We build low-voltage switchboards and want an incoming switch of our own: a three-pole draw-out air circuit breaker with its cradle.
Our customers must be able to isolate, test and remove the breaker while the busbars stay live.

1. Volume is 3,000 a year. Works cost is to stay under €1,300, cradle included.
2. It carries 2,000 A at 400 or 690 V, 50 Hz, indoors up to 40 °C. Main terminals may rise 70 K at most. Impulse withstand is 8 kV.
3. It breaks 80 kA at 400 V and 50 kA at 690 V, and carries 50 kA for 1 s.
4. It detects overload and short circuit in each phase and opens without any outside supply. It reports over RS-485.
5. Closing speed must not depend on the operator. Making it ready by hand takes no more than 10 strokes and 200 N; from 220 V DC it takes no more than 8 s.
6. It opens and closes by push button and remotely at 220 V DC, and opens when that supply fails. We need four spare changeover signals for 6 A.
7. A hand crank moves it between connected, test and isolated. It must be open before its busbar connections part, live parts must be covered once it is isolated, and a padlock must hold its position.
8. The busbars are 60 mm wide at 95 mm pitch, in two rows 112 mm apart, each with four M12 bolts on 28 x 40 mm. The cubicle floor has four M10 bolts on 265 x 175 mm.
9. The space is 450 mm wide, 480 mm high and 570 mm deep, with the breaker connected or isolated and its handles stowed.
10. Mass is 80 kg at most with the cradle. The breaker must come out by hoist.
11. It lasts 10,000 operations with greasing only.

---

## What 2,000 A asks of the copper

The busbars are 60 mm wide, so the bars and breaker terminals are 60 x 20 mm: 1.7 A/mm². The tighter places are inside.

| Place | Section | At 2,000 A |
|---|---|---|
| Terminal neck through the current transformer | 50 x 20 mm | 2.0 A/mm² |
| Rear bar at its locating notches | 45.6 x 20 mm | 2.2 A/mm² |
| 24 cluster blades, 2.5 x 10.8 mm at mid-length | 648 mm² | 3.1 A/mm² |
| Eight contact fingers beside their pin hole, 6 x 9.9 mm | 475 mm² | 4.2 A/mm² |
| Sixteen braids of 25 mm² | 400 mm² | 5.0 A/mm² |

At 50 kA the braids carry 125 A/mm². In 1 s that heats them by about 120 K (ρJ²t/c, with 2.7 x 10⁻⁸ Ωm when hot and 3.45 MJ/m³K), from the 110 °C that the terminals may reach to about 230 °C. It isn't shown that they and the cages beside them stand this: the 1 s test of need 3 must prove it, or the braids need more section.

One thick moving contact per pole would be cheaper than eight fingers. But the force that blows contacts apart grows with current squared, so eight equal paths cut the total to an eighth. Each finger has two springs of 10.5 N/mm, compressed 6.5 mm when closed: 68 N each, on arms of 19 and 27.5 mm, gives 91 N at the pad 35 mm up. The heel is longer, 40 mm, so that a fault current presses the pad on.

## Where everything sits

| Choice | Alternative | Why it loses |
|---|---|---|
| Mechanism in front of the poles | Beside them | Its plates are 76 mm over all; 405 + 76 = 481 mm, over the 450 allowed |
| Frames of 3 mm sheet | 6 mm plate | About 0.55 m² of sheet weighs 13 kg; doubling it takes 71 kg to 84, over 80 |
| Forks on one cross shaft, pushing both sides | A nut pulling the breaker directly | 46 mm at 2 mm pitch needs 23 turns, and a single central pull lets the breaker skew |
| Trip latch held by a prop | Latch straight on the half shaft | It needs more force than a small coil has (below) |

## Closing on stored energy

A spring of 7 mm wire and 40 mm mean diameter has 59 N/mm. Twin cams compress it by 30 mm, from 530 to 2,280 N: 42 J. The contact springs take about 6.5 J and the opening springs about 5 J. The rest gives speed.

The cam torque peaks near 1,700 N x 51 mm x 0.16 of cam slope = 14 N m. Near the end of the handle, 165 mm up, that is 85 N before friction. Each stroke moves the 15-tooth ratchet two teeth, 48°, so seven strokes make the 336° needed. The motor does the same through 319:1 gearing: 3,800 rpm becomes 11.9, and the 318° up to the cams' peak take 4.5 s.

Past the peak the spring drives the cams on until a pin rests on the closing latch. The green button or the closing coil frees that latch.

## Letting go of 1.3 kN with a small coil

The closed contacts load each pole link with 725 N x 130 / 90 mm = 1.05 kN. With the opening springs this puts 30 N m on the main shaft, hence 1.0 kN along the toggle and 1.3 kN at the trip latch's rollers.

If the latch rested directly on a 10 mm half shaft, friction of 0.15 would need 1,300 x 0.15 x 5 / 15 = 65 N at the coil's pin. A 30 mm release pulls an estimated 26 N at 70 % voltage. A prop between the two cuts the load on the half shaft to an estimated 80 N. One half shaft then serves the red button, shunt coil, undervoltage release and the trip unit's actuator.

## Racking with live bars behind

Fourteen crank turns move a plate 28 mm. Its racks turn two toothed sectors, and the forks carry the breaker 46 mm, with test at 34. In test the terminals stand 17 mm clear of the blades.

A cam on the cradle lifts a rod that trips the breaker. The lift is complete after about 8 mm of travel; the blades part at about 11. A shutter then drops 32 mm over windows 23 mm high. For removal the breaker rides out 250 mm on two rails, which keep 72 mm in their guides. Ears on its side plates take the hoist. Once off the rails it is drawn about 40 mm further forward before it rises, because its terminals still stand under the control strip. Hoisted straight up, they would catch there and the load could jerk free, so the rails must let it lift off only after it has slid 60 mm forward on them, 20 of those to spare. Drawn out that much further themselves, they would keep only 12 mm in their guides.

## Arc and insulation

Three cells in a two-part polyester case keep 12 mm of moulding between poles, except at the through bolts and the cages' pivots. Open pads stand about 23 mm apart. The fingers' arcing tips part last and hand the arc to runners, which lead it into 14 steel splitters per pole. Gas leaves upward, away from the operator.

## Who makes what at 3,000 a year

The cost aim decides this. Press tools go to small pieces that each pole or control way repeats: 144 blades make 432,000 a year. Large sheet parts are laser-cut and bent. One mould serves all six halves of the bar supports.

| Pieces | Material | Process | What it asks of the shape |
|---|---|---|---|
| Frames, plates, brackets | DC01, S355 | laser, bend | tabs and slots locate parts for welding |
| Bars, terminals | copper, silvered | saw, mill | stock 60 x 20 section |
| Blades, splitters, control contacts | copper, steel, brass | stamping | constant thickness |
| Case, chutes, cages | BMC | compression moulding | draft, pressed-in brass inserts |
| Rear wall, arc hood | SMC | compression moulding | draft |
| Cover, fascia, buttons | PC-ABS V0 | injection moulding | walls of 2 to 3 mm |
| Latches, charging cams, ratchet pawls | 16MnCr5 | laser, harden, grind | bores finished after cutting |
| Most shafts and pins | C45, S355, 11SMnPb30; 42CrMo4 for the trip latch's shaft | turning | weldable steel where levers are welded on |
| Intermediate gear wheels | sintered steel | pressing | straight teeth |

Motor, switches, needle cages, composite bushes, buffers, display, timer, economiser and standard fasteners are bought.

## Putting it together

1. Fit terminals, transformers and contact cages in the rear case; close it with the front case.
2. Bolt on the main shaft, then slide the finished mechanism over it and pin the toggle.
3. Add motor drive, switches, trip unit, chutes, side plates and cover.
4. Build the cradle round its pan and racking drive; add the rear wall with bars, clusters and shutter.
5. Crank the forks down, slide the breaker in, rack it home and test.

## Check against the brief

| Need | Verdict |
|---|---|
| 1 Cost | Not costed; served by laser-cut sheet, shared moulds and press tools for repeated pieces. Parts, tools and assembly time must be priced against the €1,300 before release |
| 2 Current, 70 K, 8 kV | To be tested; 35 mm of air between bars |
| 3 Breaking, 50 kA for 1 s | To be tested, also by closing onto these currents |
| 4 Self-powered tripping, RS-485 | Sensors, actuator and wiring provided; the trip board's circuit isn't in the model yet and must be designed; to be tested |
| 5 Closing speed, getting ready | Speed comes from the spring alone: met. Seven strokes of 10 allowed: met. 85 N before friction, against 200: to be tested. 4.5 s of 8 at rated motor speed, with about 25 N m at the drive wheel where the cams ask for 14: met |
| 6 Remote control, four signals | Provided; coil forces to be tested |
| 7 Positions, interlock, cover, padlock | Positions, interlock and cover: met (test at 10 turns, isolated at 14; tripped by 8 mm, blades part at 11; shutter drops 32 mm over 23 mm windows). Padlock: missed, because on the isolated breaker it stops it being cranked in, not drawn out |
| 8 Busbars and floor | Met: bars 60 wide, 95 and 112 mm apart, with M12 holes on 28 x 40; M10 floor holes on 265 x 175 |
| 9 Space | Met: 405 wide (450 allowed), 436 high (480), 467 deep connected, 513 isolated (570), handle and crank stowed |
| 10 Mass, hoist | Mass met: 71 kg of 80. Hoist: missed, because the breaker can catch under the control strip |
| 11 10,000 operations | To be tested; the latch shaft carries 420 MPa and yields from 900 |

Weak spots: the trip latch's shaft carries about 420 MPa in bending whenever the breaker is closed, before any shock. C45 that is only turned may yield from 340 MPa, so this shaft is of 42CrMo4, quenched and tempered, which yields from 900, 2.1 times what it carries. A fault current pushes the contacts open and loads it further; the tests of need 3 must show that it bears that. The braids and the finger necks carry the highest current density. Closing onto a fault has to be done with what remains of 42 J. Contacts that stall there burn in front of the operator, so closing onto the full currents of need 3 must be tested too; a stronger spring, if needed, costs handle force.

## Padlock and rails still to be worked out

The padlock slide must also bolt the isolated breaker to the cradle. It moves 16 mm forward, the same way as the breaker leaves, so it can't hold the breaker itself. It has to lift a bolt into a catch under the breaker, and that bolt must find free room when the breaker is locked in connected or test.

The rails need long slots for the carrying pins. These pins stand 60 mm apart, as far as the breaker has to slide, so neither pin's way out may come over the other. A catch must keep the breaker from sliding until the rails are right out, and the rails and guides must bear its weight 60 mm further forward.

The model that follows has neither change yet. Each of them holds up its release, and so do the trip board's circuit, the costing and the tests still open above, not least closing onto a fault.

design.py (build123d, millimetres) builds the pieces and their assembly, and ends with product, the parts list, where each made piece names the folder of its shop programs. Its other words: bodies: what moves as one, the first standing still; joins: how the copies of a body hold; joints: a tree, each at 0 in the pose drawn; after: joints that move first; stops: copies that meet at the end of a range; loops: pins that close a linkage; couples: gears, screws, belts and cables; followers: pushed along until they touch; springs: their two ends; cables: drawn only; order: each copy with the way it comes from, and how far; show: about six seconds of the product at work; stands: false if it is held, hung or bolted down; mounted: what a wall, door or bench holds; along: threaded on before the wire is fixed; yearly: how many are made in a year; spec: the ratings, loads, sizes and flows of such a product; drives: what moves each axis; tools: tool points with their payload; harnesses: wires and cables with their ends, holds and runs, cut to length; tolerances: datums, sizes and fits that matter, by piece. Part 1 of 7:

FILE: design.py
import math
from functools import cache

from build123d import *


O = (0, 0)
SIDES = (-1, 1)


def polar(r, angle, about=O):
    return (about[0] + r * math.cos(math.radians(angle)), about[1] + r * math.sin(math.radians(angle)))


def bearing(a, b):
    return math.degrees(math.atan2(b[1] - a[1], b[0] - a[0]))


def swung(point, angle, about=O):
    return polar(math.dist(about, point), bearing(about, point) + angle, about)


def seen_from(origin, point):
    return (point[0] - origin[0], point[1] - origin[1])


def elbow(a, ra, b, rb, side):
    """Where links of ra from a and rb from b meet; side 1 is left of the line from a to b."""
    span = math.dist(a, b)
    return polar(ra, bearing(a, b) + side * math.degrees(math.acos((ra**2 + span**2 - rb**2) / (2 * ra * span))), a)


# ---- General
DRAFT, LEAST_DRAFT = 1, 0.5
WALL = 2.5  # thermoplastic mouldings
PLATE_T = 3  # cradle, breaker and mechanism plates
CLEAR = {3: 3.4, 4: 4.5, 5: 5.5, 6: 6.6, 8: 9, 10: 11}  # clearance holes
PITCH = {3: 0.5, 4: 0.7, 5: 0.8, 6: 1, 8: 1.25, 12: 1, 14: 2}  # M12 is fine
INSERTS = {4: (5.6, 6), 5: (6.4, 8), 6: (8, 9)}  # brass inserts in thermosets: root of the knurl, length
KNURL = 0.4  # the knurl is so much larger across, and cuts into the hole
PRESS = 0.02  # holes of pressed dowels are reamed so much under size
NECKS = {3: (1.8, 1), 4: (2.8, 1.4), 6: (4.4, 2.5)}  # grooves that keep a spring's loop on its post: diameter, width
ANCHOR_NECK, POST_HEAD = 13, 1.5  # to the groove from an anchor's foot, and from the tip of a DIN 1469 post
WASHER_T = {4: 1, 5: 1, 6: 1.6, 8: 1.6}
NUT_H = {3: 2.4, 4: 3.2, 5: 4.7, 6: 5.2, 8: 6.8}
SHOULDER_D, SHOULDER_L, SHOULDER_PITCH, SHOULDER_SLOT, SHOULDER_SINK = 8, 4.3, 0.5, (1.6, 1.6), 7  # M6 x 0.5 has five turns in a plate

# ---- Main circuit
POLE_PITCH = 95
POLES = (-POLE_PITCH, 0, POLE_PITCH)
BAR_W, BAR_T, NECK_W, NECK_L = 60, 20, 50, 24
LOWER_Z, ROW_PITCH = 125, 112
UPPER_Z = LOWER_Z + ROW_PITCH
BARS = [(x, z) for x in POLES for z in (LOWER_Z, UPPER_Z)]

# ---- Cradle frame
HEIGHT = 432
SIDE_X = 170  # inner faces of the side plates
SIDE_OUT = SIDE_X + PLATE_T
SIDE_BACK, SIDE_TOP_BACK, SIDE_FOOT_Y, SIDE_CHIN_Z = 337, 293, 34, 49
SIDE_CHAMFER = 28
GRIP_NOTCH = (50, 98, 178)  # depth, bottom, top
LUG_SPANS, LUG_OUT, LUG_HOLE_X = ((4, 75), (241, 341)), 193.5, 184.2
LUG_BOLT_Z, LUG_SPARE_Z = (58, 275.5), (31, 303, 329)
HOLD_AT, HOLD_SIZE, HOLD_WINDOW = (211.5, 374), (129, 68), (96, 40)
HOLD_DROP = 6  # the pocket's middle under the flange's
PAN_BACK, PAN_RIM = 334, 25
MOUNT_HOLES = [(x, y) for x in (-132.5, 132.5) for y in (100, 275)]  # M10 on 265 x 175
FOOT_OUT, FOOT_H, FOOT_SPAN = 202.5, 29, (60, 330)
FOOT_BOLT_Z, FOOT_BOLT_Y, EARTH_Y = 17, (108, 312), 158
FOOT_STUD_X, FOOT_STUD_Y = 190, (105, 305)
MEMBER_T, MEMBER_H, MEMBER_Y, MEMBER_X = 2.5, 47, 9, 146
MEMBER_BACK = MEMBER_Y + MEMBER_T
EAR_Y, EAR_OUT, EAR_SLOT_X = 31, 188, 179
BEAM_Y, BEAM_BACK, BEAM_Z, BEAM_T, BEAM_TAB = 66, 116, 390, 2.5, 12
BEAM_SCREWS = [(80, 421.5), (104, 421.5)]
TIE_AT, TIE_D, TIE_SLEEVE_D = (258, 422.5), 8, 10
SIGHT_AT = (232.6, 71)
HOOD_SCREWS = [(x, y) for x in (-137, 137) for y in (80, 104)]
HOOD_T, HOOD_SKIRT = 2, 76
DOOR_LUG_Y, DOOR_LUG_Z = 45, (254, 279.5)
EARTH_T, EARTH_W, EARTH_WIPE_Z = 0.8, 16, (52, 64.5)  # sliding earth contacts

# ---- Guides and rails
GUIDE_W, GUIDE_H, GUIDE_SPAN, GUIDE_Z = 15.5, 15, (3, 330), (87, 186.5)
GUIDE_SCREW_Y = (26, 126, 320)
GUIDE_SCREWS = [(y, z) for y in GUIDE_SCREW_Y for z in GUIDE_Z]
GROOVE_W, GROOVE_DEPTH = 4.4, 3
RAIL_X, RAIL_T, RAIL_SPAN = 157.2, 4, (10, 325)
RAIL_Z = (GUIDE_Z[0] + GUIDE_H / 2 - GROOVE_DEPTH, GUIDE_Z[1] - GUIDE_H / 2 + GROOVE_DEPTH - 0.3)
DRAW_OUT = 250
STOP_PIN_X, STOP_PIN_Y, STUD_D = 166, 14, 8
BACK_STOP_AT = (245, 166)
RAIL_STUDS = [(STOP_PIN_Y + 2 + STUD_D / 2 + DRAW_OUT, 99.5), (BACK_STOP_AT[0] - 6.5 - STUD_D / 2, BACK_STOP_AT[1])]
CARRY_PINS, CARRY_D = [(160, 170.5), (220, 170.5)], 12  # the upper guides hold their collars down until the rails are right out
GRIP_X, GRIP_Y, GRIP_Z = (155, 179), (3, 10), (101.5, 176)
GRIP_GROOVE_Z, GRIP_SCREWS = (152, 156, 160, 164), [(25, 120), (25, 158)]

# ---- Fascia
FASCIA_X, FASCIA_Z, PANEL_X, PANEL_Z, FACE_Y = 148, (0.5, 46.5), 124.5, (3.5, 40.5), -10
FASCIA_SCREWS = [(-137.5, 29), (137.5, 17)]
CONTROL_Z = 22
CRANK_AT, POINTER_AT, SOCKET_AT, RELEASE_AT = (-100, 20), (-45, CONTROL_Z), (0, 23), (99, CONTROL_Z)
SCOOPS, SCOOP_H, SCOOP_DEPTH = ((-121.5, -76.5), (18, 44)), 32, 9
TICK_R, TICK_W, TICK_ANGLES = (12.4, 15.4), 2, (135, 180, 225)  # connected, test, disconnected
HASP_X, HASP_T, HASP_PULL = 31, 3, 16
BLANK_X, BLANK_W, BLANK_H, OVAL_PITCH = 66, 41, 32, 22
PUSH = 5  # stroke of all push buttons

# ---- Racking drive
CROSS_AT, CROSS_FLATS, CROSS_JOURNAL = (228, 36), 17, 14
MODULE, SECTOR_TEETH, RACK_X, RACK_W = 2, 24, 64, 8
PITCH_R = MODULE * SECTOR_TEETH / 2
LEAD_D, LEAD_PITCH, CRANK_TURNS, TEST_TURNS = 14, 2, 14, 10
TRAVEL = LEAD_PITCH * CRANK_TURNS
FORK_SWING, FORK_LEAN, FORK_RISE = math.degrees(TRAVEL / PITCH_R), 22, 38
TEST_TRAVEL = FORK_RISE * (math.tan(math.radians(FORK_LEAN)) + math.tan(TEST_TURNS * LEAD_PITCH / PITCH_R - math.radians(FORK_LEAN)))
FORK_X, FORK_T, FORK_GAP, HOOK_REACH, PUSH_REACH = 147.8, 3, 10.4, 51.5, 44  # the push levers leave the breaker 46 out
DRIVE_PIN_AT, DRIVE_PIN_D = (CROSS_AT[0] + FORK_RISE * math.tan(math.radians(FORK_LEAN)), CROSS_AT[1] + FORK_RISE), 10
DRIVE_HEAD_D, DRIVE_HEAD_T = 18, 2
TRAVELLER_T, TRAVELLER_X, TRAVELLER_Y = 4, (-76, 108), (82, 244)
TRAVELLER_TOP = PLATE_T + TRAVELLER_T
TRAVELLER_GUIDES = [(46, 128), (-30, 200), (46, 200)]
THRUST_Y, THRUST_WASHER_T, THRUST_BLOCK_W = (50, 62), 1.5, 40
LEAD_NUT_Y, LEAD_NUT_SIZE, LEAD_NUT_FOOT, LEAD_NUT_SCREW_X, LEAD_NUT_TENON = 98, (50, 24), 6.2, 19, (16, 3.5)
LEAD_SPAN, CRANK_HEX, SOCKET_DEPTH = (THRUST_Y[1] + 12, LEAD_NUT_Y + TRAVEL + 16), 8, 11.5
PAWL_AT, PAWL_NOSE_Y, PAWL_SPRING_Z, PAWL_POST_Z = (119, 68), 115, ANCHOR_NECK, PLATE_T + 0.2
PAWL_POST, PAN_POST = (RELEASE_AT[0], PAWL_AT[1]), (RELEASE_AT[0], 30)
POINTER_PIN_Y, POINTER_POST_Y, POINTER_BRACKET_Y, POINTER_FOOT = 114, 36, 58, (POINTER_AT[0] - 12, 48)
COIL_WIRE, COIL_R, COIL_PITCH, COIL_ENTRY, COIL_SWEEP, COIL_Y = 0.6, 4, 0.7, -125, 2209.4, 29.5  # the pointer's torsion spring
COIL_LEGS, COIL_BEND = (26.8, 5.93, 2.8), 1
INTERLOCK_AT, INTERLOCK_FOOT, INTERLOCK_LIFT = (-82.5, 83), 47.6, 3.6
INTERLOCK_TABS = [(INTERLOCK_AT[0], INTERLOCK_AT[1] - TEST_TRAVEL / 2 + y) for y in (-10, 10)]
HASP_PIN = (MEMBER_BACK + 2 + HASP_PULL, SOCKET_AT[1] + 9.2)
KNUCKLE_Y, CRANK_D, CRANK_END = 84, 14, 205

# ---- Rear contacts and shutter
REAR_WALL_T, SHROUD_Y, SHROUD_SIZE = 6, 309, (73, 66)
REAR_WALL_BACK = SIDE_BACK + REAR_WALL_T
BASE_DEPTH, BASE_W, BASE_H, BASE_FLOOR, BASE_KEY = 40, 46, 230, 7, (16, 28)
BASE_SCREWS = [(24, -102), (24, 0), (24, 102)]  # from the middle of a pole
BASE_Z = (LOWER_Z + UPPER_Z) / 2
BASE_BOSSES = [(pole + side * x, BASE_Z + z) for pole in POLES for side in SIDES for x, z in BASE_SCREWS]
BAR_FRONT, BAR_END, BAR_NOTCH, NOTCH_R = 335, 451, 3, 4.2
BAR_HOLES = [(x, BAR_END - y) for x in (-14, 14) for y in (12, 52)]  # M12 on 28 x 40
STAB_END = 328  # tips of the breaker's terminals
BLADES, BLADE_PITCH, BLADE_T, BLADE_L, BLADE_H = 12, 5, 2.5, 46, 13
FRAME_T, FRAME_W, FRAME_H, FRAME_WINDOW = 2, 70, 62, (13, 27)
FRAME_Y, FRAME_SCREW_X = BAR_FRONT - FRAME_T / 2, 18
SHEET_T, SHUTTER_FALL, SHUTTER_WINDOW = 2, 32, (64, 23)
SHUTTER_Y = SHROUD_Y - 2 * SHEET_T - 0.15
SHUTTER_SCREWS = [(x, z) for x in (-47.5, 47.5) for z in (170, 282)]
LIFTER_AT, LIFTER_X, LIFTER_ARM, LIFTER_CRANK, LIFTER_BEND = (266, 309), 162, 42, 21, 30
LIFTER_TILT = math.degrees(math.asin(SHUTTER_FALL / 2 / LIFTER_ARM))
LIFTER_PIN = polar(LIFTER_CRANK, LIFTER_TILT - LIFTER_BEND, LIFTER_AT)
SHUTTER_DWELL, SHUTTER_EAR, SHUTTER_SPRING_X = 21.5, polar(LIFTER_ARM, LIFTER_TILT, LIFTER_AT)[1] + 3.95, 157.5
SHUTTER_ANCHOR, SHUTTER_EYE = [(SHUTTER_Y + SHEET_T / 2, z) for z in (240, SHUTTER_EAR + 4)]

# ---- Control terminals
WAY_PITCH, FRONT_WAYS, REAR_WAYS = 9.9, 24, 23
FRONT_TIER_Y, REAR_TIER_Y, TIER_FOOT = 46, 58, 378
FRONT_ROW_Z, REAR_ROW_Z, STRIP_FOOT = 410, 426.5, 374
STRIP_X, POST_IN, POST_OUT, POST_Y = 120, 119, 134, 42
TIER_SCREW, STRIP_SCREW = (127, 401), (128, 421)
CONTACT_T, CONTACT_W, WIPE_AT, LINER_T = 0.8, 2.2, (84, 372), 0.5
STAGGER = 8  # of neighbouring ways, for creepage and room between their receptacles

# ---- Front cover and what shows through it
COVER_X, COVER_Z, FLANGE_Y = 146, (71, 329), 45
FLANGE_Z, WING_X, WING_Z = (51, 370), 158, 281
COVER_SCREWS, COVER_SEAT = [(143.5, 339), (134, 63.5)], 4
TRIP_X, TRIP_Z = (-137.5, -56.5), (84, 318.5)
CENTRE_X, CENTRE_Z, CROWN = 51.5, (78, 304.5), 6
BAND_Z, RECESS_X, RECESS_Z, RECESS_Y = (186.5, 269.5), 48, (189, 266), -12
BUTTON_X, BUTTON_Z, BUTTON_SIZE = 26, 244.5, (26, 23)
WINDOW_Z, WINDOW_SIZE = 202.5, (33, 18)
SLOT_X, SLOT_FOOT, HANDLE_X, HANDLE_TOP = (52.5, 74.5), 74.5, (53.8, 73.3), 302
RATING_PLATE, SILL_Y, SILL_TOP = (80, 141.5, 90.5, 202), 27, 92
DISPLAY_AT, DISPLAY_SIZE = (-98, 250), (56, 33)
KEY_SIZE, KEY_PITCH, KEY_Z, RESET_AT = 13, 18, (133, 151), (-98, 312)
CLEAR_KEY_AT, OVERLAY_TOP = (-70.5, 215), 299
LAMPS = [(-118, 215), (-111.5, 205), (-105, 198), (-95.5, 185), (-90.5, 177), (-84, 172), (-79, 168), (-74, 164), (-120.5, 175), (-109, 164)]

# ---- Case and poles
CASE_X, CASE_FRONT, CASE_SPLIT, CASE_BACK, CASE_Z, CASE_WALL = 144, 150, 214, 285, (52, 352), 12
CELL_W, CELL_FLOOR = 83, 60
CASE_BOLTS = [(x, z) for x in (-POLE_PITCH / 2, POLE_PITCH / 2) for z in (74, 160, 290)]
BOLT_SLEEVE = (6.1, 8, 60)  # insulates each bolt across the parting
CHEEK_SCREWS, CHEEK_BOSS = [(y, z) for y in (CASE_FRONT + 8.5, CASE_BACK - 8.5) for z in (90, 212, 268)], 16
STRAP_AT, STRAP_W, STRAP_T = CHEEK_SCREWS[1], 14, 1
SLING_AT, SLING_D, SLING_EAR = (185, 374), 12, 13  # over the breaker's centre of gravity
CAGE_AT, TRUNNION_D, CAGE_X = (CASE_SPLIT, LOWER_Z), 12, 40
FINGERS, FINGER_T, FINGER_PITCH, FINGER_ROCK = 8, 6, 7.7, 7
FINGER_PIVOT, CAGE_EYE = (10, 95), (-28, 90)  # from the cage's pivot, contacts closed
FINGER_FRONT, FINGER_BACK, FINGER_HEEL = -5.5, 8.5, -40  # the heel is longer than the arm of the pad, so a fault current presses the pad on
SPRING_ROWS, SPRING_FLOOR = (19, 27.5), -14
CONTACT_Z, PAD_T, PAD_H = 255, 2.5, 12
BLOCK_Y = (237.5, 250)
FIXED_FOOT, FIXED_TOP, BRAID_FOOT, BRAID_TOP, BRAID_D, BLOCK_SCREW_X, SEAT_SCREW_Z = 211, 282, 113, 137, 6.5, 16, 219
ARCING_AT, ARCING_GAP, RUNNER_T = (233.5, 280), 0.6, 2  # the tips touch the runner first and leave it last, and stand off it when closed
LINK_WINDOW, LINK_WINDOW_Z = (23, 44), 208
KEY_T, KEY_H, KEY_SUNK, KEY_SCREW_Z = 5, 25, 2.5, 21  # the key that locks a terminal to the case
CT_SIZE, CT_Y, CT_WALL = (81.8, 52), (BLOCK_Y[1], CASE_BACK - CASE_WALL), 1.2
COIL_BUILD, SUPPLY_COIL, MEASURING_COIL = 11.2, (8, 21.8, 3.5), (3, 8, 1)  # depths in the transformer's case, and thickness of the winding
SENSOR_LEADS, SENSOR_Z, FLANGE_GAP = (-35.5, LOWER_Z - 19), 115, (106, 128)  # where the leads leave the potting, and cross the case
LEAD_HOLES = [(x + SENSOR_LEADS[0], z) for x, z in zip(POLES, (123, SENSOR_Z, SENSOR_Z))]
CAGE_TOP, NUT_WELL, BLOCK_WASHER, BLOCK_WELL, SEAT_WELL = 130, 8.5, (8.4, 18, 2), 20, 11
TONGUES = ((60, 115), (135, 346))
CHUTE_FOOT, CHUTE_FLANGE, LID_T = 286, 4, 10
CHUTE_TOP, VENT_Y, VENT_PITCH, BAFFLE_SIZE, BAFFLE_T = CASE_Z[1] + CHUTE_FLANGE, 217.5, 8.5, (78, 108), 1.5
SPLITTERS, SPLITTER_PITCH, SPLITTER_T, SPLITTER_X, SPLITTER_FOOT, FRONT_RUNNER_Y = 14, 5.5, 2, 36.2, 293, 174
SPLITTER_YS, SPLITTER_H = [FRONT_RUNNER_Y + (k + 1) * SPLITTER_PITCH for k in range(SPLITTERS)], CHUTE_TOP - SPLITTER_FOOT - 0.2
LID_SCREWS = [(x, y) for x in (-25, 25) for y in (CASE_FRONT + 6, CASE_BACK - 6)]
PLUG_Y, PLUG_FOOT, PLUG_SCREWS, BLADE_SPAN = 48, 358, [(-85, 343), (85, 343)], (78, 121)

# ---- Operating mechanism, in (y, z)
MECH_X = 35  # inner faces of its plates
MECH_OUT = MECH_X + PLATE_T
MAIN_AT, MAIN_D, MAIN_SWING, MAIN_ENDS = (132, 222), 20, 55, (-106, 130)
CHARGE_AT, CHARGE_D, CHARGE_FLATS, CHARGED = (55, 125), 16, 17, 336
LEVER_AT, LEVER_SWING, LEVER_X, LEVER_T = (130, 128), 35.5, 11, 4
LATCH_AT, TRIP_AT, CLOSE_AT, CATCH_AT, FLAG_AT = (48, 240), (98, 237), (86, 267), (85, 185), (48, WINDOW_Z)
HALF_D, HALF_BITE, HALF_HELD, STEM_Z = 10, 13, 9, 252
PADDLE = STEM_Z - TRIP_AT[1]
LINK_T, OUTER_LINK_T, PIN_D, EYE_R = 5, 4, 8, 9
OUTER_LINK_X = LINK_T / 2 + 0.2 + OUTER_LINK_T / 2
LATCH_ARM, UPPER_LINK, DRIVE_LINK, DRIVE_CRANK, DRIVE_CRANK_OPEN = 40, 40, 51, 32, -130
POLE_CRANK, POLE_CRANK_OPEN = 26, -72
ARM_R, ARM_OPEN, ARM_X, AUX_ARM_OPEN, AUX_X = 26, 175, 55, 100, 124
BLOCKER_OPEN, BLOCKER_X = 208, -32.6  # the arm that holds the closing latch while the contacts are closed
BUFFER_AT, BUFFER_D, BUFFER_L, BUFFER_SUNK, STOP_ARM_T = (76, 254), 20, 10, 3, 8
LATCHED, LATCH_SWING = -87, 42
LATCH_ROLLER_D, LATCH_ROLLER_ARM, LATCH_ROLLER_ANGLE = 12, 33, 105
PROP_AT, PROP_DROP, PROP_TOOTH, PROP_COLLAR = (21.5, 270), 14, -10, 12  # the prop cuts the 1.3 kN on its teeth to 80 N on the half shaft
LEVER_PIN_D, LINK_WAIST = 10, 5.5
ROLLER_D, ROLLER_ARM, ROLLER_ANGLE, CAM_X, CAM_T = 18, 60, 196.5, 19, 6
NEEDLE_CAGE, ROLLER_SHIM, SPRING_ROLLER_D = (10, 13, 9), (10, 16, 0.5), 16  # bore, outside, width
STOP_PIN_R, STOP_PIN_ANGLE = 30, 30
CLOSER_Z, CLOSER_Y, WELL_Y = 82, (130, 233), 237  # the closing spring: axis, ends, floor of its well
SPACERS, TOP_ROD_AT = [(22, 174), (66, 66), (80, 282)], (136, 312)
BRIDGE_Y, SHELF_Z, BUTTON_FLOOR, BUTTON_SPRING_DROP = 17, 290, -11, 3.5
HANDLE_SWING, RATCHET_TEETH, RATCHET_R, PAWL_R = 54, 15, 22, 30
RATCHET_X, HANDLE_PLATE_X = (39.2, 63.3), 67.5
DRIVE_PAWL_ANGLE, HOLD_PAWL_ANGLE = 192, 264
HANDLE_POST, HANDLE_ANCHOR = polar(31, 35, CHARGE_AT), (132, 90)
HANDLE_SCREWS = [(1, 215), (1, 270)]
HANDLE_STOP_R, HANDLE_STOP_ANGLE, HANDLE_STOP_D = 60, 12, 10
HANDLE_STOP = polar(HANDLE_STOP_R, HANDLE_STOP_ANGLE, CHARGE_AT)
RELEASE_D, RELEASE_L, RELEASE_END, RELEASE_NOSE, STEM_D, CORE_D, MAGNET_L, LEAD_Z, SHELF_T = 30, 44, 3, 6, 4, 12, 2, 26, 4
RELEASE_STROKE, FLUX_RING_L, POLE_BORE, BOBBIN_FLANGE = 4, 10, 6.5, 1.5
COILS = [(18, CLOSE_AT[0] - PADDLE), (-18, TRIP_AT[0] + PADDLE), (18, TRIP_AT[0] + PADDLE)]  # closing, shunt, undervoltage
MODULE_SIZE, MODULE_PLACES, MODULE_TABS = (14, 30, 22), [(-26, 71), (-10, 71)], 7  # anti-pumping timer, undervoltage economiser
ACTUATOR_X, ACTUATOR_Y, RECOCK_Y, RECOCK_D = -58, 85, 92.6, 6
RESET_X, RESET_ROD_D, RESET_HEAD_Y = ACTUATOR_X - 5, 3, RECOCK_Y - 7
RECOCK_AT, RESET_SHAFT_AT, RESET_PIN = [(RECOCK_Y + RECOCK_D / 2, z) for z in (STEM_Z + 6.5, 279, RESET_AT[1])]
INTERLOCK_PIN_X, INTERLOCK_COLLAR_Z, BRACKET_LEGS, BRACKET_T = -76, (TRIP_AT[1] - 8.3, TRIP_AT[1] - 2.3), (-86, 97), 2
TRIP_FRONT, TRIP_SPLIT, TRIP_BACK, BOARD_Y = -7, 5, 37, 2.5
TRIP_MIDDLE = (sum(TRIP_X) / 2, sum(TRIP_Z) / 2)
TRIP_SCREWS = [(x, z) for x in (-32, 32) for z in (-108, -18, 108)]
BOARD_SIZE, BOARD_T, SOCKETS, PLUG_WINDOW = (76, 230), 1.6, [(0, 21), (10, -1), (-13.6, -10), (0, -10), (13.6, -10)], (40, 60)
DISPLAY_PINS = [(DISPLAY_AT[0] + 2.54 * (k - 3.5), DISPLAY_AT[1] + 19.5) for k in range(8)]
TRIP_MOUNTS, TRIP_FEET = [(x, z) for x in (-18, 18) for z in (-70, 85)], [(x, z) for x in (-18, 18) for z in (-102, 113)]
AUX_SCREWS, AUX_W = [(98, 309), (134, 309)], 50
AUX_MIDDLE, AUX_WAYS, AUX_PITCH, AUX_FRONT, AUX_TOP, AUX_ROWS = 116, 6, 8.2, -22, 46, {"COM": 13, "NC": 25, "NO": 37}

# ---- Motor drive, in (y, z): four pairs of gears, 319 to 1, turn 3800 rpm into 12 and charge the spring in 4.5 s
GEARBOX_X = (105, 135)  # inner faces of its plates
GEARBOX_W, MOTOR_FACE, GEARBOX_OUT = GEARBOX_X[1] - GEARBOX_X[0], GEARBOX_X[0] - PLATE_T, GEARBOX_X[1] + PLATE_T
GEARBOX_SCREWS, GEARBOX_PILLARS, STAY_AT = [(92.5, 85), (92.5, 170)], [(16, 86), (36, 178), (105, 90), (132, 179)], SPACERS[1]
PRESSURE_ANGLE, PINION_TEETH, PINION_SHIFT, BACKLASH = 20, 13, 0.35, 0.1  # the last two in modules
STAGES = [(1.5, 60, 25), (1, 66, 100), (1, 48, 165), (1, 48, 85)]  # from the drive wheel to the motor: module, teeth of the wheel, way to its pinion
GEAR_RATIO = math.prod(teeth / PINION_TEETH for _, teeth, _ in STAGES)
WHEEL_X, WHEEL_T, WHEEL_BORE = 118.5, 8, 12
MOTOR_RATCHET_X = WHEEL_X - 4.2
SPIGOT_L, SPIGOT_MODULES, GEAR_T, GEAR_L, GEAR_PLAY, AXLE_D = 6, 10, 5, 18, 0.25, 6
GEAR_SLEEVE_L = GEARBOX_W - GEAR_L - 2 * GEAR_PLAY
MOTOR_D, MOTOR_L, MOTOR_PILOT, MOTOR_BOLTS, MOTOR_SHAFT_D, MOTOR_PINION_L = 50, 58, 18, 36, 5, 8
TONGUE_T, TONGUE_L, COUPLING_D, COUPLING_FLATS, COUPLING_BACK = 8, 10, 24, 20, MOTOR_FACE - 1.2
SLIDER_L, SLIDER_TONGUE = 13, 6.5
SWITCH_CAM_R, SWITCH_CAM_T, SWITCH_LIFT, SWITCH_LOBE = 18, 6, 2.5, (314, 326, 340, 350)  # the lobe meets the roller at these turns of the charging shaft
LIMIT_SWITCH_L = 27.8  # V3 microswitch: body length
LIMIT_SWITCH_H = 15.9  # body height
LIMIT_SWITCH_T = 10.3  # body thickness
LIMIT_SWITCH_HOLE = 3.1  # mounting holes
LIMIT_SWITCH_HX = 22.2  # holes' distance along the body
LIMIT_SWITCH_HY = 10.3  # holes' distance across the body
LIMIT_SWITCH_PLUNGER = 6.3  # plunger's place along the body, from its middle
LIMIT_SWITCH_FREE = 10.75  # plunger's top above the body's middle, free
LIMIT_SWITCH_TAB = 4.8  # width of the push-on terminals
LIMIT_SWITCH_TAB_T = 0.5  # terminals' thickness
LIMIT_SWITCH_TAB_L = 8  # terminals' length
LIMIT_SWITCH_HINGE = -11.5  # lever's hinge along the body, from its middle
LIMIT_SWITCH_TILT = 6.89  # lever's slope when free
LIMIT_SWITCH_LEVER = 25  # lever's length from its hinge to its tip or to the roller's axis
LIMIT_SWITCH_ROLLER = 4.8  # roller's diameter, 0 for a plain lever
LIMIT_HOLES = [(side * LIMIT_SWITCH_HY / 2, side * LIMIT_SWITCH_HX / 2) for side in SIDES]
LIMIT_HINGE, LIMIT_TABS = (-LIMIT_SWITCH_H / 2 - 0.25, LIMIT_SWITCH_HINGE), {"NC": -4.5, "NO": 1.5, "COM": -9}
LIMIT_ROLLER = polar(1.2 + LIMIT_SWITCH_ROLLER / 2, 180 + LIMIT_SWITCH_TILT, polar(LIMIT_SWITCH_LEVER, 90 + LIMIT_SWITCH_TILT, LIMIT_HINGE))
LIMIT_X, LIMIT_AT = MOTOR_FACE - LINER_T - LIMIT_SWITCH_T / 2, seen_from(LIMIT_ROLLER, polar(SWITCH_CAM_R + LIMIT_SWITCH_ROLLER / 2, 0, CHARGE_AT))


def gear_train():
    """Each axis from the drive wheel to the motor, with the angle at which its teeth mesh."""
    train = [(CHARGE_AT, 0)]
    for module, teeth, way in STAGES:
        at, angle = train[-1]
        train.append((polar(module * (teeth + PINION_TEETH) / 2, way, at), way + 180 + (180 + (way - angle) * teeth) / PINION_TEETH))
    return train


_, FINAL_GEAR, SECOND_GEAR, FIRST_GEAR, (MOTOR_AT, MOTOR_ANGLE) = gear_train()
GEAR_AXLES = [at for at, _ in (FIRST_GEAR, SECOND_GEAR, FINAL_GEAR)]
MOTOR_SCREWS = [polar(MOTOR_BOLTS / 2, angle, MOTOR_AT) for angle in (0, 180)]
LIMIT_SCREWS = [(LIMIT_AT[0] + y, LIMIT_AT[1] + z) for y, z in LIMIT_HOLES]

# ---- Wiring
MOUNT_SIZE, MOUNT_H, CASE_MOUNTS, BRACKET_MOUNTS = 12.5, 3.4, [(0, SENSOR_Z), (-68, 124), (44, 331)], [(-104, 150), (-106, 256)]
SWITCH_MOUNT, GROMMET_AT, GROMMET_HOLE = (AUX_MIDDLE, 116), (-112, 56), 14
MOTOR_MOUNTS = [(AUX_MIDDLE - AUX_W / 2, 118, 280), (MOTOR_FACE, 109, 189)]

# The linkage as drawn: contacts open, spring discharged, trip latch fallen
DRIVE_PIN_OPEN = polar(DRIVE_CRANK, DRIVE_CRANK_OPEN, MAIN_AT)
LATCH_PIN = polar(LATCH_ARM, LATCHED - LATCH_SWING, LATCH_AT)
KNEE = elbow(LATCH_PIN, UPPER_LINK, DRIVE_PIN_OPEN, DRIVE_LINK, -1)
# Latch set, and closed with the knee just over centre
LATCH_PIN_SET, DRIVE_PIN_CLOSED = polar(LATCH_ARM, LATCHED, LATCH_AT), swung(DRIVE_PIN_OPEN, MAIN_SWING, MAIN_AT)
KNEE_CLOSED = elbow(LATCH_PIN_SET, UPPER_LINK, DRIVE_PIN_CLOSED, DRIVE_LINK, 1)
TOGGLE_CLOSED = bearing(LATCH_PIN_SET, KNEE_CLOSED) - LATCH_SWING - bearing(LATCH_PIN, KNEE)
STRIKER = polar(EYE_R + LEVER_PIN_D / 2 + 0.3, -91, KNEE_CLOSED)
KNEE_STOP = polar(EYE_R + 5, 65, KNEE_CLOSED)
LATCH_ROLLER_SET, LATCH_ROLLER = [polar(LATCH_ROLLER_ARM, LATCH_ROLLER_ANGLE - swing, LATCH_AT) for swing in (0, LATCH_SWING)]
ROLLER_AT, SPRING_PIN, FLAG_PIN = polar(ROLLER_ARM, ROLLER_ANGLE, LEVER_AT), polar(52, 232, LEVER_AT), polar(55, 95, LEVER_AT)
ARM_PIN, POLE_PIN = polar(ARM_R, ARM_OPEN, MAIN_AT), polar(POLE_CRANK, POLE_CRANK_OPEN, MAIN_AT)
POLE_LINK = round(math.dist(seen_from(CAGE_AT, swung(POLE_PIN, MAIN_SWING, MAIN_AT)), CAGE_EYE), 1)
CAGE_PIN = elbow(CAGE_AT, math.hypot(*CAGE_EYE), POLE_PIN, POLE_LINK, -1)
CAGE_SWING = bearing(CAGE_AT, CAGE_PIN) - bearing(O, CAGE_EYE)
RESET_POP, BEARING_BOLTS, RUNNER_SCREW, SHELF_TABS = 6.5, 43, (12, 243.5), (66, 104)
ARM_EYE, OPENER_X, RETURN_X, COUPLING_X = 6.5, 64, 12.5, 74.5
CLOSER_D, CLOSER_COLLAR, CLOSER_SPIGOT = 47, 44, 32
PIN_GRIP, ROLLER_END = OUTER_LINK_X + OUTER_LINK_T / 2 + 0.1, LEVER_X + LEVER_T + NEEDLE_CAGE[2] + ROLLER_SHIM[2] + 0.3
CAM_RISE, CAM_TIP, CAM_FALL = (24, 318), 348, 0.05  # past its peak the spring drives the cam with 5.8 N m, against 2 of friction
RATCHET_FLATS, TOOTH_ANGLE = 13, 40
PAWL_HOOK, PAWL_ANCHOR = polar(29.5, 28), polar(27, 86)  # from the shaft, with the pawl's pivot at 0 degrees
LATCH_POST, PROP_POST, CATCH_POST = polar(20, 215 - LATCH_SWING, LATCH_AT), swung((74, 256), -PROP_DROP, PROP_AT), (84.5, 168)
LATCH_SPRING_X, CATCH_SPRING_X, HANDLE_SPRING_X, ARM_PIN_X = -16, -27.5, MECH_X + ANCHOR_NECK, MECH_OUT + 0.5
CATCH_ANCHOR, RETURN_ANCHOR, RETURN_ARM = (31, 174), (BRIDGE_Y + WALL / 2, STEM_Z + 3), 12.5
CAP_Z, RETURN_SEAT = RELEASE_L - RELEASE_END, 5
PULLED_CORE, HELD_CORE, BOBBIN_L = (21, 39), (9, 25), CAP_Z - RELEASE_END - FLUX_RING_L
HANDLE_LUG = [way + side * math.degrees(math.asin(HANDLE_STOP_D / 2 / HANDLE_STOP_R)) for way, side in ((bearing(CHARGE_AT, STAY_AT), 1), (HANDLE_STOP_ANGLE - HANDLE_SWING, -1))]
AUX_AT = polar(ARM_EYE, 90, polar(ARM_R, AUX_ARM_OPEN, MAIN_AT))
INTERLOCK_SPRING_Z = (INTERLOCK_COLLAR_Z[1], TRIP_MIDDLE[1] + BRACKET_LEGS[1])
INTERLOCK_CLIP_Z = INTERLOCK_SPRING_Z[1] + BRACKET_T
KEY_SCREWS = [(x + side * BLOCK_SCREW_X, z + KEY_SCREW_Z) for x, z in BARS for side in SIDES]
SEAT_SCREWS = [(x + side * BLOCK_SCREW_X, SEAT_SCREW_Z) for x in POLES for side in SIDES]
BEARING_SCREWS = [(side * POLE_PITCH / 2, MAIN_AT[1] + end * BEARING_BOLTS / 2) for side in SIDES for end in SIDES]
FRONT_INSERTS = {6: [*BEARING_SCREWS, *GEARBOX_SCREWS, *[(side * x, z) for side in SIDES for x, z in COVER_SCREWS]],
                 5: [*AUX_SCREWS, *PLUG_SCREWS, *[(TRIP_MIDDLE[0] + x, TRIP_MIDDLE[1] + z) for x, z in TRIP_FEET]]}


def on_ratchet(point, angle):
    return polar(math.hypot(*point), bearing(O, point) + angle, CHARGE_AT)


def in_cage(point):
    return polar(math.hypot(*point), bearing(O, point) + CAGE_SWING, CAGE_AT)


def in_finger(point):
    return polar(math.hypot(*point), bearing(O, point) + CAGE_SWING - FINGER_ROCK, in_cage(FINGER_PIVOT))


# Compression springs: wire, outside diameter, free length, active coils
PUSH_SPRINGS = {"Closing spring": (7, CLOSER_D, 112, 6.5), "Contact spring": (1, 5.6, 25, 10), "Button spring": (0.6, 6.2, 38, 20), "Release spring": (0.8, 6, 29, 14), "Reset spring": (0.4, 4.4, 66, 40),
                "Interlock spring": (0.7, 8.2, 74, 24), "Return spring": (0.4, 5.4, 24, 9)}
# Hooked springs: wire, outside diameter, free length, and the post (place, diameter) that each loop goes round
PULL_SPRINGS = {
    "Pawl spring": (0.8, 8, 34, ((PAN_POST[1], PAWL_SPRING_Z), NECKS[6][0]), ((PAWL_POST[1], PAWL_SPRING_Z), NECKS[6][0])),
    "Shutter spring": (0.6, 6, 51, (SHUTTER_ANCHOR, 4), ((SHUTTER_EYE[0], SHUTTER_EYE[1] - 2.75), 3)),
    "Opening spring": (2, 12, 83, (TOP_ROD_AT, 6), (ARM_PIN, NECKS[6][0])),
    "Handle spring": (1.2, 8.8, 70, (HANDLE_ANCHOR, NECKS[6][0]), (HANDLE_POST, 6)),
    "Trip latch spring": (0.9, 7, 44, (SPACERS[0], 4), (LATCH_POST, NECKS[4][0])),
    "Prop spring": (0.6, 5, 24, (SPACERS[2], 3.6), (PROP_POST, 3)),
    "Closing latch spring": (0.6, 5, 44, (CATCH_ANCHOR, NECKS[3][0]), (CATCH_POST, NECKS[3][0])),
    "Trip shaft spring": (0.6, 5.8, 60, (RETURN_ANCHOR, 3.2), (polar(RETURN_ARM, 90 - HALF_HELD, TRIP_AT), NECKS[4][0])),
    "Closing shaft spring": (0.6, 5.8, 54, (RETURN_ANCHOR, 3.2), ((CLOSE_AT[0], CLOSE_AT[1] - RETURN_ARM), NECKS[4][0])),
    "Ratchet spring": (0.4, 4.2, 22, (PAWL_ANCHOR, NECKS[3][0]), (PAWL_HOOK, NECKS[3][0])),
}
ON_UPRIGHT_POSTS = ("Pawl spring", "Trip shaft spring", "Closing shaft spring")


def spring_ends(name):
    wire, _, _, (a, da), (b, db) = PULL_SPRINGS[name]
    return polar((da + wire) / 2, bearing(b, a), a), polar((db + wire) / 2, bearing(a, b), b)


def contact_spring_ends(height):
    z = FINGER_PIVOT[1] + height
    return in_cage((SPRING_FLOOR, z)), in_cage((FINGER_PIVOT[0] + swung((FINGER_FRONT, height - 3.3), -FINGER_ROCK)[0], z))


# ---- Sketches and features. A sketch square to X lies in (y, z), to Y in (x, z), to Z in (x, y).
PLANES = {"X": Plane.YZ, "Y": Plane.XZ, "Z": Plane.XY}
WAYS = {"X": Vector(1, 0, 0), "Y": Vector(0, 1, 0), "Z": Vector(0, 0, 1)}


def rect(u0, u1, v0, v1, r=0):
    with BuildSketch(mode=Mode.PRIVATE) as sketch:
        with Locations(((u0 + u1) / 2, (v0 + v1) / 2)):
            if r:
                RectangleRounded(abs(u1 - u0), abs(v1 - v0), r)
            else:
                Rectangle(abs(u1 - u0), abs(v1 - v0))
    return sketch.sketch


def rects(wide, high, centres, r=0):
    return [rect(u - wide / 2, u + wide / 2, v - high / 2, v + high / 2, r) for u, v in centres]


def discs(d, centres=(O,)):
    with BuildSketch(mode=Mode.PRIVATE) as sketch:
        with Locations(*centres):
            Circle(d / 2)
    return sketch.sketch


def hexagons(flats, centres=(O,), turn=0):
    with BuildSketch(mode=Mode.PRIVATE) as sketch:
        with Locations(*centres):
            RegularPolygon(flats / 2, 6, major_radius=False, rotation=turn)
    return sketch.sketch


def poly(points, r=0):
    """A polygon with corners of radius r; a point's third number is a radius of its own."""
    corners = [p[:2] for p in points]
    left_turning = sum(a[0] * b[1] - a[1] * b[0] for a, b in zip(corners, corners[1:] + corners[:1])) > 0
    with BuildSketch(mode=Mode.PRIVATE) as sketch:
        Polygon(*(corners if left_turning else corners[::-1]), align=None)
        for point in points:
            if radius := point[2] if len(point) > 2 else r:
                fillet(sketch.vertices().sort_by_distance((*point[:2], 0))[0], radius)
    return sketch.sketch


def web(*eyes):
    """The outline of a lever: eyes (centre, radius) in a row, each joined to the next by tangents."""
    with BuildSketch(mode=Mode.PRIVATE) as sketch:
        for (a, ra), (b, rb) in zip(eyes, eyes[1:]):
            way, flare = bearing(a, b), math.degrees(math.acos((ra - rb) / math.dist(a, b)))
            with BuildLine():
                back = ThreePointArc(polar(ra, way + flare, a), polar(ra, way + 180, a), polar(ra, way - flare, a))
                nose = ThreePointArc(polar(rb, way - flare, b), polar(rb, way, b), polar(rb, way + flare, b))
                Line(back @ 1, nose @ 0)
                Line(nose @ 1, back @ 0)
            make_face()
    return sketch.sketch


def slot(a, b, wide):
    return web((a, wide / 2), (b, wide / 2))


def flatted(d, flats, turn=0):
    """A circle with two flats, for a shaft that carries torque."""
    with BuildSketch(mode=Mode.PRIVATE) as sketch:
        Circle(d / 2)
        Rectangle(flats, 2 * d, rotation=turn, mode=Mode.INTERSECT)
    return sketch.sketch


def involute_flank(module, teeth, shift=0):
    """Five points of a tooth's flank from foot to tip, as (radius, angle from the tooth's middle)."""
    def involute(r):
        return math.tan(math.acos(base / r)) - math.acos(base / r)

    pitch, pressure = module * teeth / 2, math.radians(PRESSURE_ANGLE)
    base, half = pitch * math.cos(pressure), module * ((math.pi - BACKLASH) / 4 + shift * math.tan(pressure))
    foot, tip = max(base, pitch + module * (shift - 1.1)), pitch + module * (shift + 1)
    return [(r, math.degrees(half / pitch + involute(pitch) - involute(r))) for r in (foot + (tip - foot) * k / 4 for k in range(5))]


def toothed(module, teeth):
    """A gear of the motor drive, with round roots. Pinions are shifted out, and wheels as far in."""
    shift, step = PINION_SHIFT if teeth == PINION_TEETH else -PINION_SHIFT, 360 / teeth
    flank, root = involute_flank(module, teeth, shift), module * (teeth / 2 + shift - 1.25)
    with BuildSketch(mode=Mode.PRIVATE) as sketch:
        with BuildLine():
            for k in range(teeth):
                rise, fall = [Spline(*[polar(r, k * step + side * angle) for r, angle in flank]) for side in SIDES]
                ThreePointArc(rise @ 1, polar(flank[-1][0], k * step), fall @ 1)
                ThreePointArc(fall @ 0, polar(root, (k + 0.5) * step), (rise @ 0).rotate(Axis.Z, step))
        make_face()
    return sketch.sketch


def bent(points, t, r=None):
    """The section of bent sheet: thickness t to the left of the line through the points, inner radius r."""
    r = r or t
    ways = [bearing(a, b) for a, b in zip(points, points[1:])]
    near, far = [points[0]], [polar(t, ways[0] + 90, points[0])]
    for point, before, after in zip(points[1:], ways, ways[1:]):
        turn = (after - before + 180) % 360 - 180
        near.append((*point, r + t * (turn > 0)))
        far.append((*polar(t / math.cos(math.radians(turn / 2)), before + turn / 2 + 90, point), r + t * (turn < 0)))
    return poly([*near, points[-1], polar(t, ways[-1] + 90, points[-1]), *far[::-1]])


def pad(axis, start, end, sketches, draft=0, mode=Mode.ADD):
    """Extrudes sketches along an axis from start to end; with draft they narrow toward the end."""
    way = WAYS[axis] * math.copysign(1, end - start)
    place = Location(WAYS[axis] * start) * PLANES[axis].location
    faces = [face.moved(place) for sketch in (sketches if isinstance(sketches, list) else [sketches]) for face in sketch.faces()]
    extrude([face if face.normal_at().dot(way) > 0 else -face for face in faces], abs(end - start), dir=way, taper=draft, mode=mode)


def pocket(axis, start, end, sketches, draft=0):
    pad(axis, start, end, sketches, draft, Mode.SUBTRACT)


def holes(axis, start, end, d, centres=(O,), draft=0):
    pocket(axis, start, end, discs(d, centres), draft)


def tapped(axis, start, end, d, centres=(O,)):
    """Blind threads, with the core drilled three pitches deeper."""
    holes(axis, start, end, d, centres)
    holes(axis, end, end + math.copysign(3 * PITCH[d], end - start), round(d - PITCH[d] + 0.001, 1), centres)


def shoulder_seats(places, thick=PLATE_T):
    """Fine threads through a plate, countersunk to clear the run-out of a shoulder screw's thread."""
    with Locations(*places):
        CounterSinkHole(3, SHOULDER_SINK / 2, thick, 90)


def insert_holes(axis, start, end, d, centres):
    holes(axis, start, end, INSERTS[d][0], centres, LEAST_DRAFT)


def drafted(axis, parting, start, end, sketch, draft=DRAFT, mode=Mode.ADD):
    """A body that is widest at the parting of its mould."""
    with BuildPart(mode=Mode.PRIVATE) as body:
        pad(axis, parting, start, sketch, draft)
        pad(axis, parting, end, sketch, draft)
    add(body.part, mode=mode)


def spun(axis, profile, mode=Mode.ADD):
    """Revolves a profile of (place along the axis, radius)."""
    plane = {"X": Plane.XY, "Y": Plane.YZ, "Z": Plane.ZX}[axis]
    revolve(plane * poly(profile).face(), Axis((0, 0, 0), WAYS[axis]), mode=mode)


def stepped(axis, start, steps, lead=0.4):
    """A turned shaft from start: steps of (diameter, end), with a lead-in on both ends."""
    profile, at = [], start
    for d, end in steps:
        profile += [(at, d / 2), (end, d / 2)]
        at = end
    first, last = profile[0][1], profile[-1][1]
    spun(axis, [(start, 0), (start, first - lead), (start + lead, first), *profile[1:-1], (at - lead, last), (at, last - lead), (at, 0)])


def both(points):
    """Points and their mirror images across the middle."""
    return [(side * u, v) for side in SIDES for u, v in points]


def row(count, pitch):
    return [(k - (count - 1) / 2) * pitch for k in range(count)]


def other_hand(shape):
    with BuildPart() as part:
        add(shape)
        mirror(about=Plane.YZ, mode=Mode.REPLACE)
    return part.part


# ---- Standard parts
PAN_HEADS = {2.9: (5.5, 2.4), 3: (5.6, 2.4), 4: (8, 3.1), 4.2: (8, 3.5), 5: (9.5, 3.7), 6: (12, 4.6)}
HEXAGONS = {3: (5.5, 2), 4: (7, 2.8), 5: (8, 3.5), 6: (10, 4), 8: (13, 5.3)}
CIRCLIPS = {8: (7.6, 0.8), 10: (9.6, 1), 12: (11.5, 1), 14: (13.4, 1), 16: (15.2, 1), 20: (19, 1.2)}  # DIN 471: groove, thickness


def pan_head(d, length, seat=0):
    across, high = PAN_HEADS[d]
    top = seat + high
    spun("Z", [(-length, 0), (-length, 0.38 * d), (0.12 * d - length, d / 2), (seat, d / 2), (seat, across / 2), (top, across / 2, 0.55 * high), (top, 0)])
    for wide, deep in ((d, 0.22 * d), (0.22 * d, d)):
        pocket("Z", top, top - 0.55 * high, rects(wide, deep, [O]))


@cache
def make_pan_screw(d, length):
    with BuildPart() as part:
        pan_head(d, length)
    return part.part


@cache
def make_terminal_screw():
    with BuildPart() as part:
        pan_head(3, 6, seat=0.8)
        pad("Z", 0, 0.8, rects(7, 7, [O]))  # captive clamping washer
    return part.part


@cache
def make_hex_bolt(d, length):
    flats, high = HEXAGONS[d]
    with BuildPart() as part:
        pad("Z", 0, high, hexagons(flats))
        spun("Z", [(0, 0), (0, flats), (high - 0.29 * flats, flats), (high, 0.49 * flats), (high, 0)], Mode.INTERSECT)
        spun("Z", [(-length, 0), (-length, d / 2 - 0.6), (0.6 - length, d / 2), (0, d / 2), (0, 0)])
    return part.part


@cache
def make_cap_screw(d, length):
    across, key = {5: (8.5, 4), 6: (10, 5), 8: (13, 6)}[d]
    with BuildPart() as part:
        stepped("Z", -length, [(d, 0), (across, d)], 0.5)
        pocket("Z", d, 0.45 * d, hexagons(key))
    return part.part


@cache
def make_countersunk_screw(d, length):
    with BuildPart() as part:
        spun("Z", [(-length, 0), (-length, 0.4 * d), (0.1 * d - length, d / 2), (-0.62 * d, d / 2), (0, 1.12 * d), (0, 0)])
        pocket("Z", 0, -0.44 * d, hexagons(0.6 * d))
    return part.part


@cache
def make_nut(d):
    flats, high = HEXAGONS[d][0], NUT_H[d]
    with BuildPart() as part:
        spun("Z", [(0, d / 2), (0, 0.49 * flats), (0.08 * flats, 0.6 * flats), (high - 0.08 * flats, 0.6 * flats), (high, 0.49 * flats), (high, d / 2)])
        pad("Z", 0, high, hexagons(flats), mode=Mode.INTERSECT)
    return part.part


@cache
def make_ring(bore, outer, length):
    with BuildPart() as part:
        pad("Z", 0, length, discs(outer))
        holes("Z", 0, length, bore)
    return part.part


def make_washer(d, large=False):
    return make_ring({4: 4.3, 5: 5.3, 6: 6.4, 8: 8.4}[d], (3 if large else 2) * d, WASHER_T[d])


def make_insert(d):
    return make_ring(d, *INSERTS[d])


def coil_spring(name, fitted):
    wire, outer = (PUSH_SPRINGS | PULL_SPRINGS)[name][:2]
    return make_ring(outer - 2 * wire, outer, fitted)


@cache
def make_dowel(d, length):
    with BuildPart() as part:
        stepped("Z", 0, [(d, length)], 0.1 * d)
    return part.part


@cache
def make_neck_pin(d, length, at):
    neck, wide = NECKS[d]
    with BuildPart() as part:
        stepped("Z", 0, [(d, at - wide / 2), (neck, at + wide / 2), (d, length)], 0.1 * d)
    return part.part


def make_spring_anchor():
    return make_neck_pin(6, 17, ANCHOR_NECK)


@cache
def make_circlip(d):
    groove, thick = CIRCLIPS[d]
    back = 0.8 + 0.09 * d
    with BuildPart() as part:
        pad("Z", 0, thick, discs(groove + 1.6 * back, [(0, 0.2 * back)]))
        pad("Z", 0, thick, rect(-4, 4, -groove / 2 - 3.2, 0, 1))
        holes("Z", 0, thick, groove)
        pocket("Z", 0, thick, rect(-1, 1, -d, 0))
        holes("Z", 0, thick, 1.3, both([(2.5, -groove / 2 - 1.5)]))
    return part.part


def circlip_groove(axis, start, d):
    groove, thick = CIRCLIPS[d]
    spun(axis, [(start - 0.05, groove / 2), (start - 0.05, d), (start + thick + 0.05, d), (start + thick + 0.05, groove / 2)], Mode.SUBTRACT)


@cache
def make_flanged_bush(bore, outer, length, flange):
    wall = (outer - bore) / 2
    with BuildPart() as part:
        spun("Z", [(wall - length, bore / 2), (wall - length, outer / 2), (0, outer / 2), (0, flange / 2), (wall, flange / 2), (wall, bore / 2)])
    return part.part


def shoulder_screw(shoulder, thread, pitch):
    wide, deep = SHOULDER_SLOT
    with BuildPart() as part:
        stepped("Z", -thread, [(6, -pitch), (6 - 0.65 * pitch, 0), (SHOULDER_D - 0.1, shoulder), (13, shoulder + 3)])
        pocket("Z", shoulder + 3, shoulder + 3 - deep, rects(14, wide, [O]))
    return part.part


@cache
def make_shoulder_screw():
    return shoulder_screw(SHOULDER_L, PLATE_T, SHOULDER_PITCH)


@cache
def make_shutter_screw():
    return shoulder_screw(SHEET_T + 0.3, 14, PITCH[6])


def stud(d, length, spigot, seat):
    """A pin along +X from its shoulder, with a spigot that is pressed into a reamed hole."""
    with BuildPart() as part:
        stepped("X", -seat, [(spigot + 0.05, 0), (d, length)])
    return part.part

# ---- Cradle frame
@cache
def make_right_side_plate():
    depth, notch_low, notch_high = GRIP_NOTCH
    (_, low_top), (high_foot, high_top) = LUG_SPANS
    root, relief = SIDE_BACK - 3 * PLATE_T, PLATE_T
    with BuildPart() as part:
        pad("X", 0, PLATE_T, poly([
            (SIDE_FOOT_Y, 0), (root, 0), (root, low_top + relief), (SIDE_BACK, low_top + relief), (SIDE_BACK, high_foot - relief), (root, high_foot - relief),
            (root, high_top), (SIDE_TOP_BACK, high_top, 3), (SIDE_TOP_BACK, HEIGHT, 2), (SIDE_CHAMFER, HEIGHT, 3), (0, HEIGHT - SIDE_CHAMFER, 3),
            (0, notch_high, 2), (depth, notch_high, 3), (depth, notch_low, 3), (0, notch_low, 2), (0, SIDE_CHIN_Z, 5), (SIDE_FOOT_Y, SIDE_CHIN_Z, 1.5)]))
        for low, high in LUG_SPANS:
            pad("Z", low, high, bent([(LUG_OUT - SIDE_X, SIDE_BACK), (0, SIDE_BACK), (0, root)], PLATE_T))
        holes("Y", root, SIDE_BACK, CLEAR[8], [(LUG_HOLE_X - SIDE_X, z) for z in LUG_BOLT_Z])
        holes("Y", root, SIDE_BACK, 7.5, [(LUG_HOLE_X - SIDE_X, z) for z in LUG_SPARE_Z])
        pocket("X", 0, PLATE_T, rects(*HOLD_WINDOW, [(HOLD_AT[0], HOLD_AT[1] - HOLD_DROP)], 4))
        pocket("X", 0, PLATE_T, rect(BEAM_Y - 0.25, BEAM_Y + BEAM_T + 0.25, BEAM_Z - 0.2, BEAM_Z + BEAM_TAB + 0.2))
        holes("X", 0, PLATE_T, CLEAR[5], [*BEAM_SCREWS, TIE_AT, *GUIDE_SCREWS])
        holes("X", 0, PLATE_T, CLEAR[6], [(y, FOOT_BOLT_Z) for y in FOOT_BOLT_Y])
        holes("X", 0, PLATE_T, CLEAR[8], [(EARTH_Y, FOOT_BOLT_Z), BACK_STOP_AT])
        holes("X", 0, PLATE_T, 8.2, [LIFTER_AT])
        holes("X", 0, PLATE_T, CROSS_JOURNAL, [CROSS_AT, SIGHT_AT])  # the fork is greased through the upper one
    return part.part


def make_left_side_plate():
    return other_hand(make_right_side_plate())


@cache
def make_hand_hold():
    wide, high = HOLD_WINDOW[0] - 0.3, HOLD_WINDOW[1] - 0.3
    middle, deep = (0, -HOLD_DROP), 20
    with BuildPart() as part:
        pad("X", 0, WALL, rects(*HOLD_SIZE, [O], 3), DRAFT)
        pad("X", 0, -deep, rects(wide, high, [middle], 4), DRAFT)
        for side in SIDES:  # barbs
            edge = side * (high / 2 - 0.5) - HOLD_DROP
            pad("Y", -12, 12, poly([(-PLATE_T - 0.05, edge), (-PLATE_T - 0.05, edge + side * 1.2), (-PLATE_T - 5, edge)]))
        pocket("X", WALL, WALL - deep, rects(wide - 2 * WALL, high - 2 * WALL, [middle], 2.5), DRAFT)
        fillet(part.faces().sort_by(Axis.X)[-1].inner_wires()[0].edges(), 2)
    return part.part
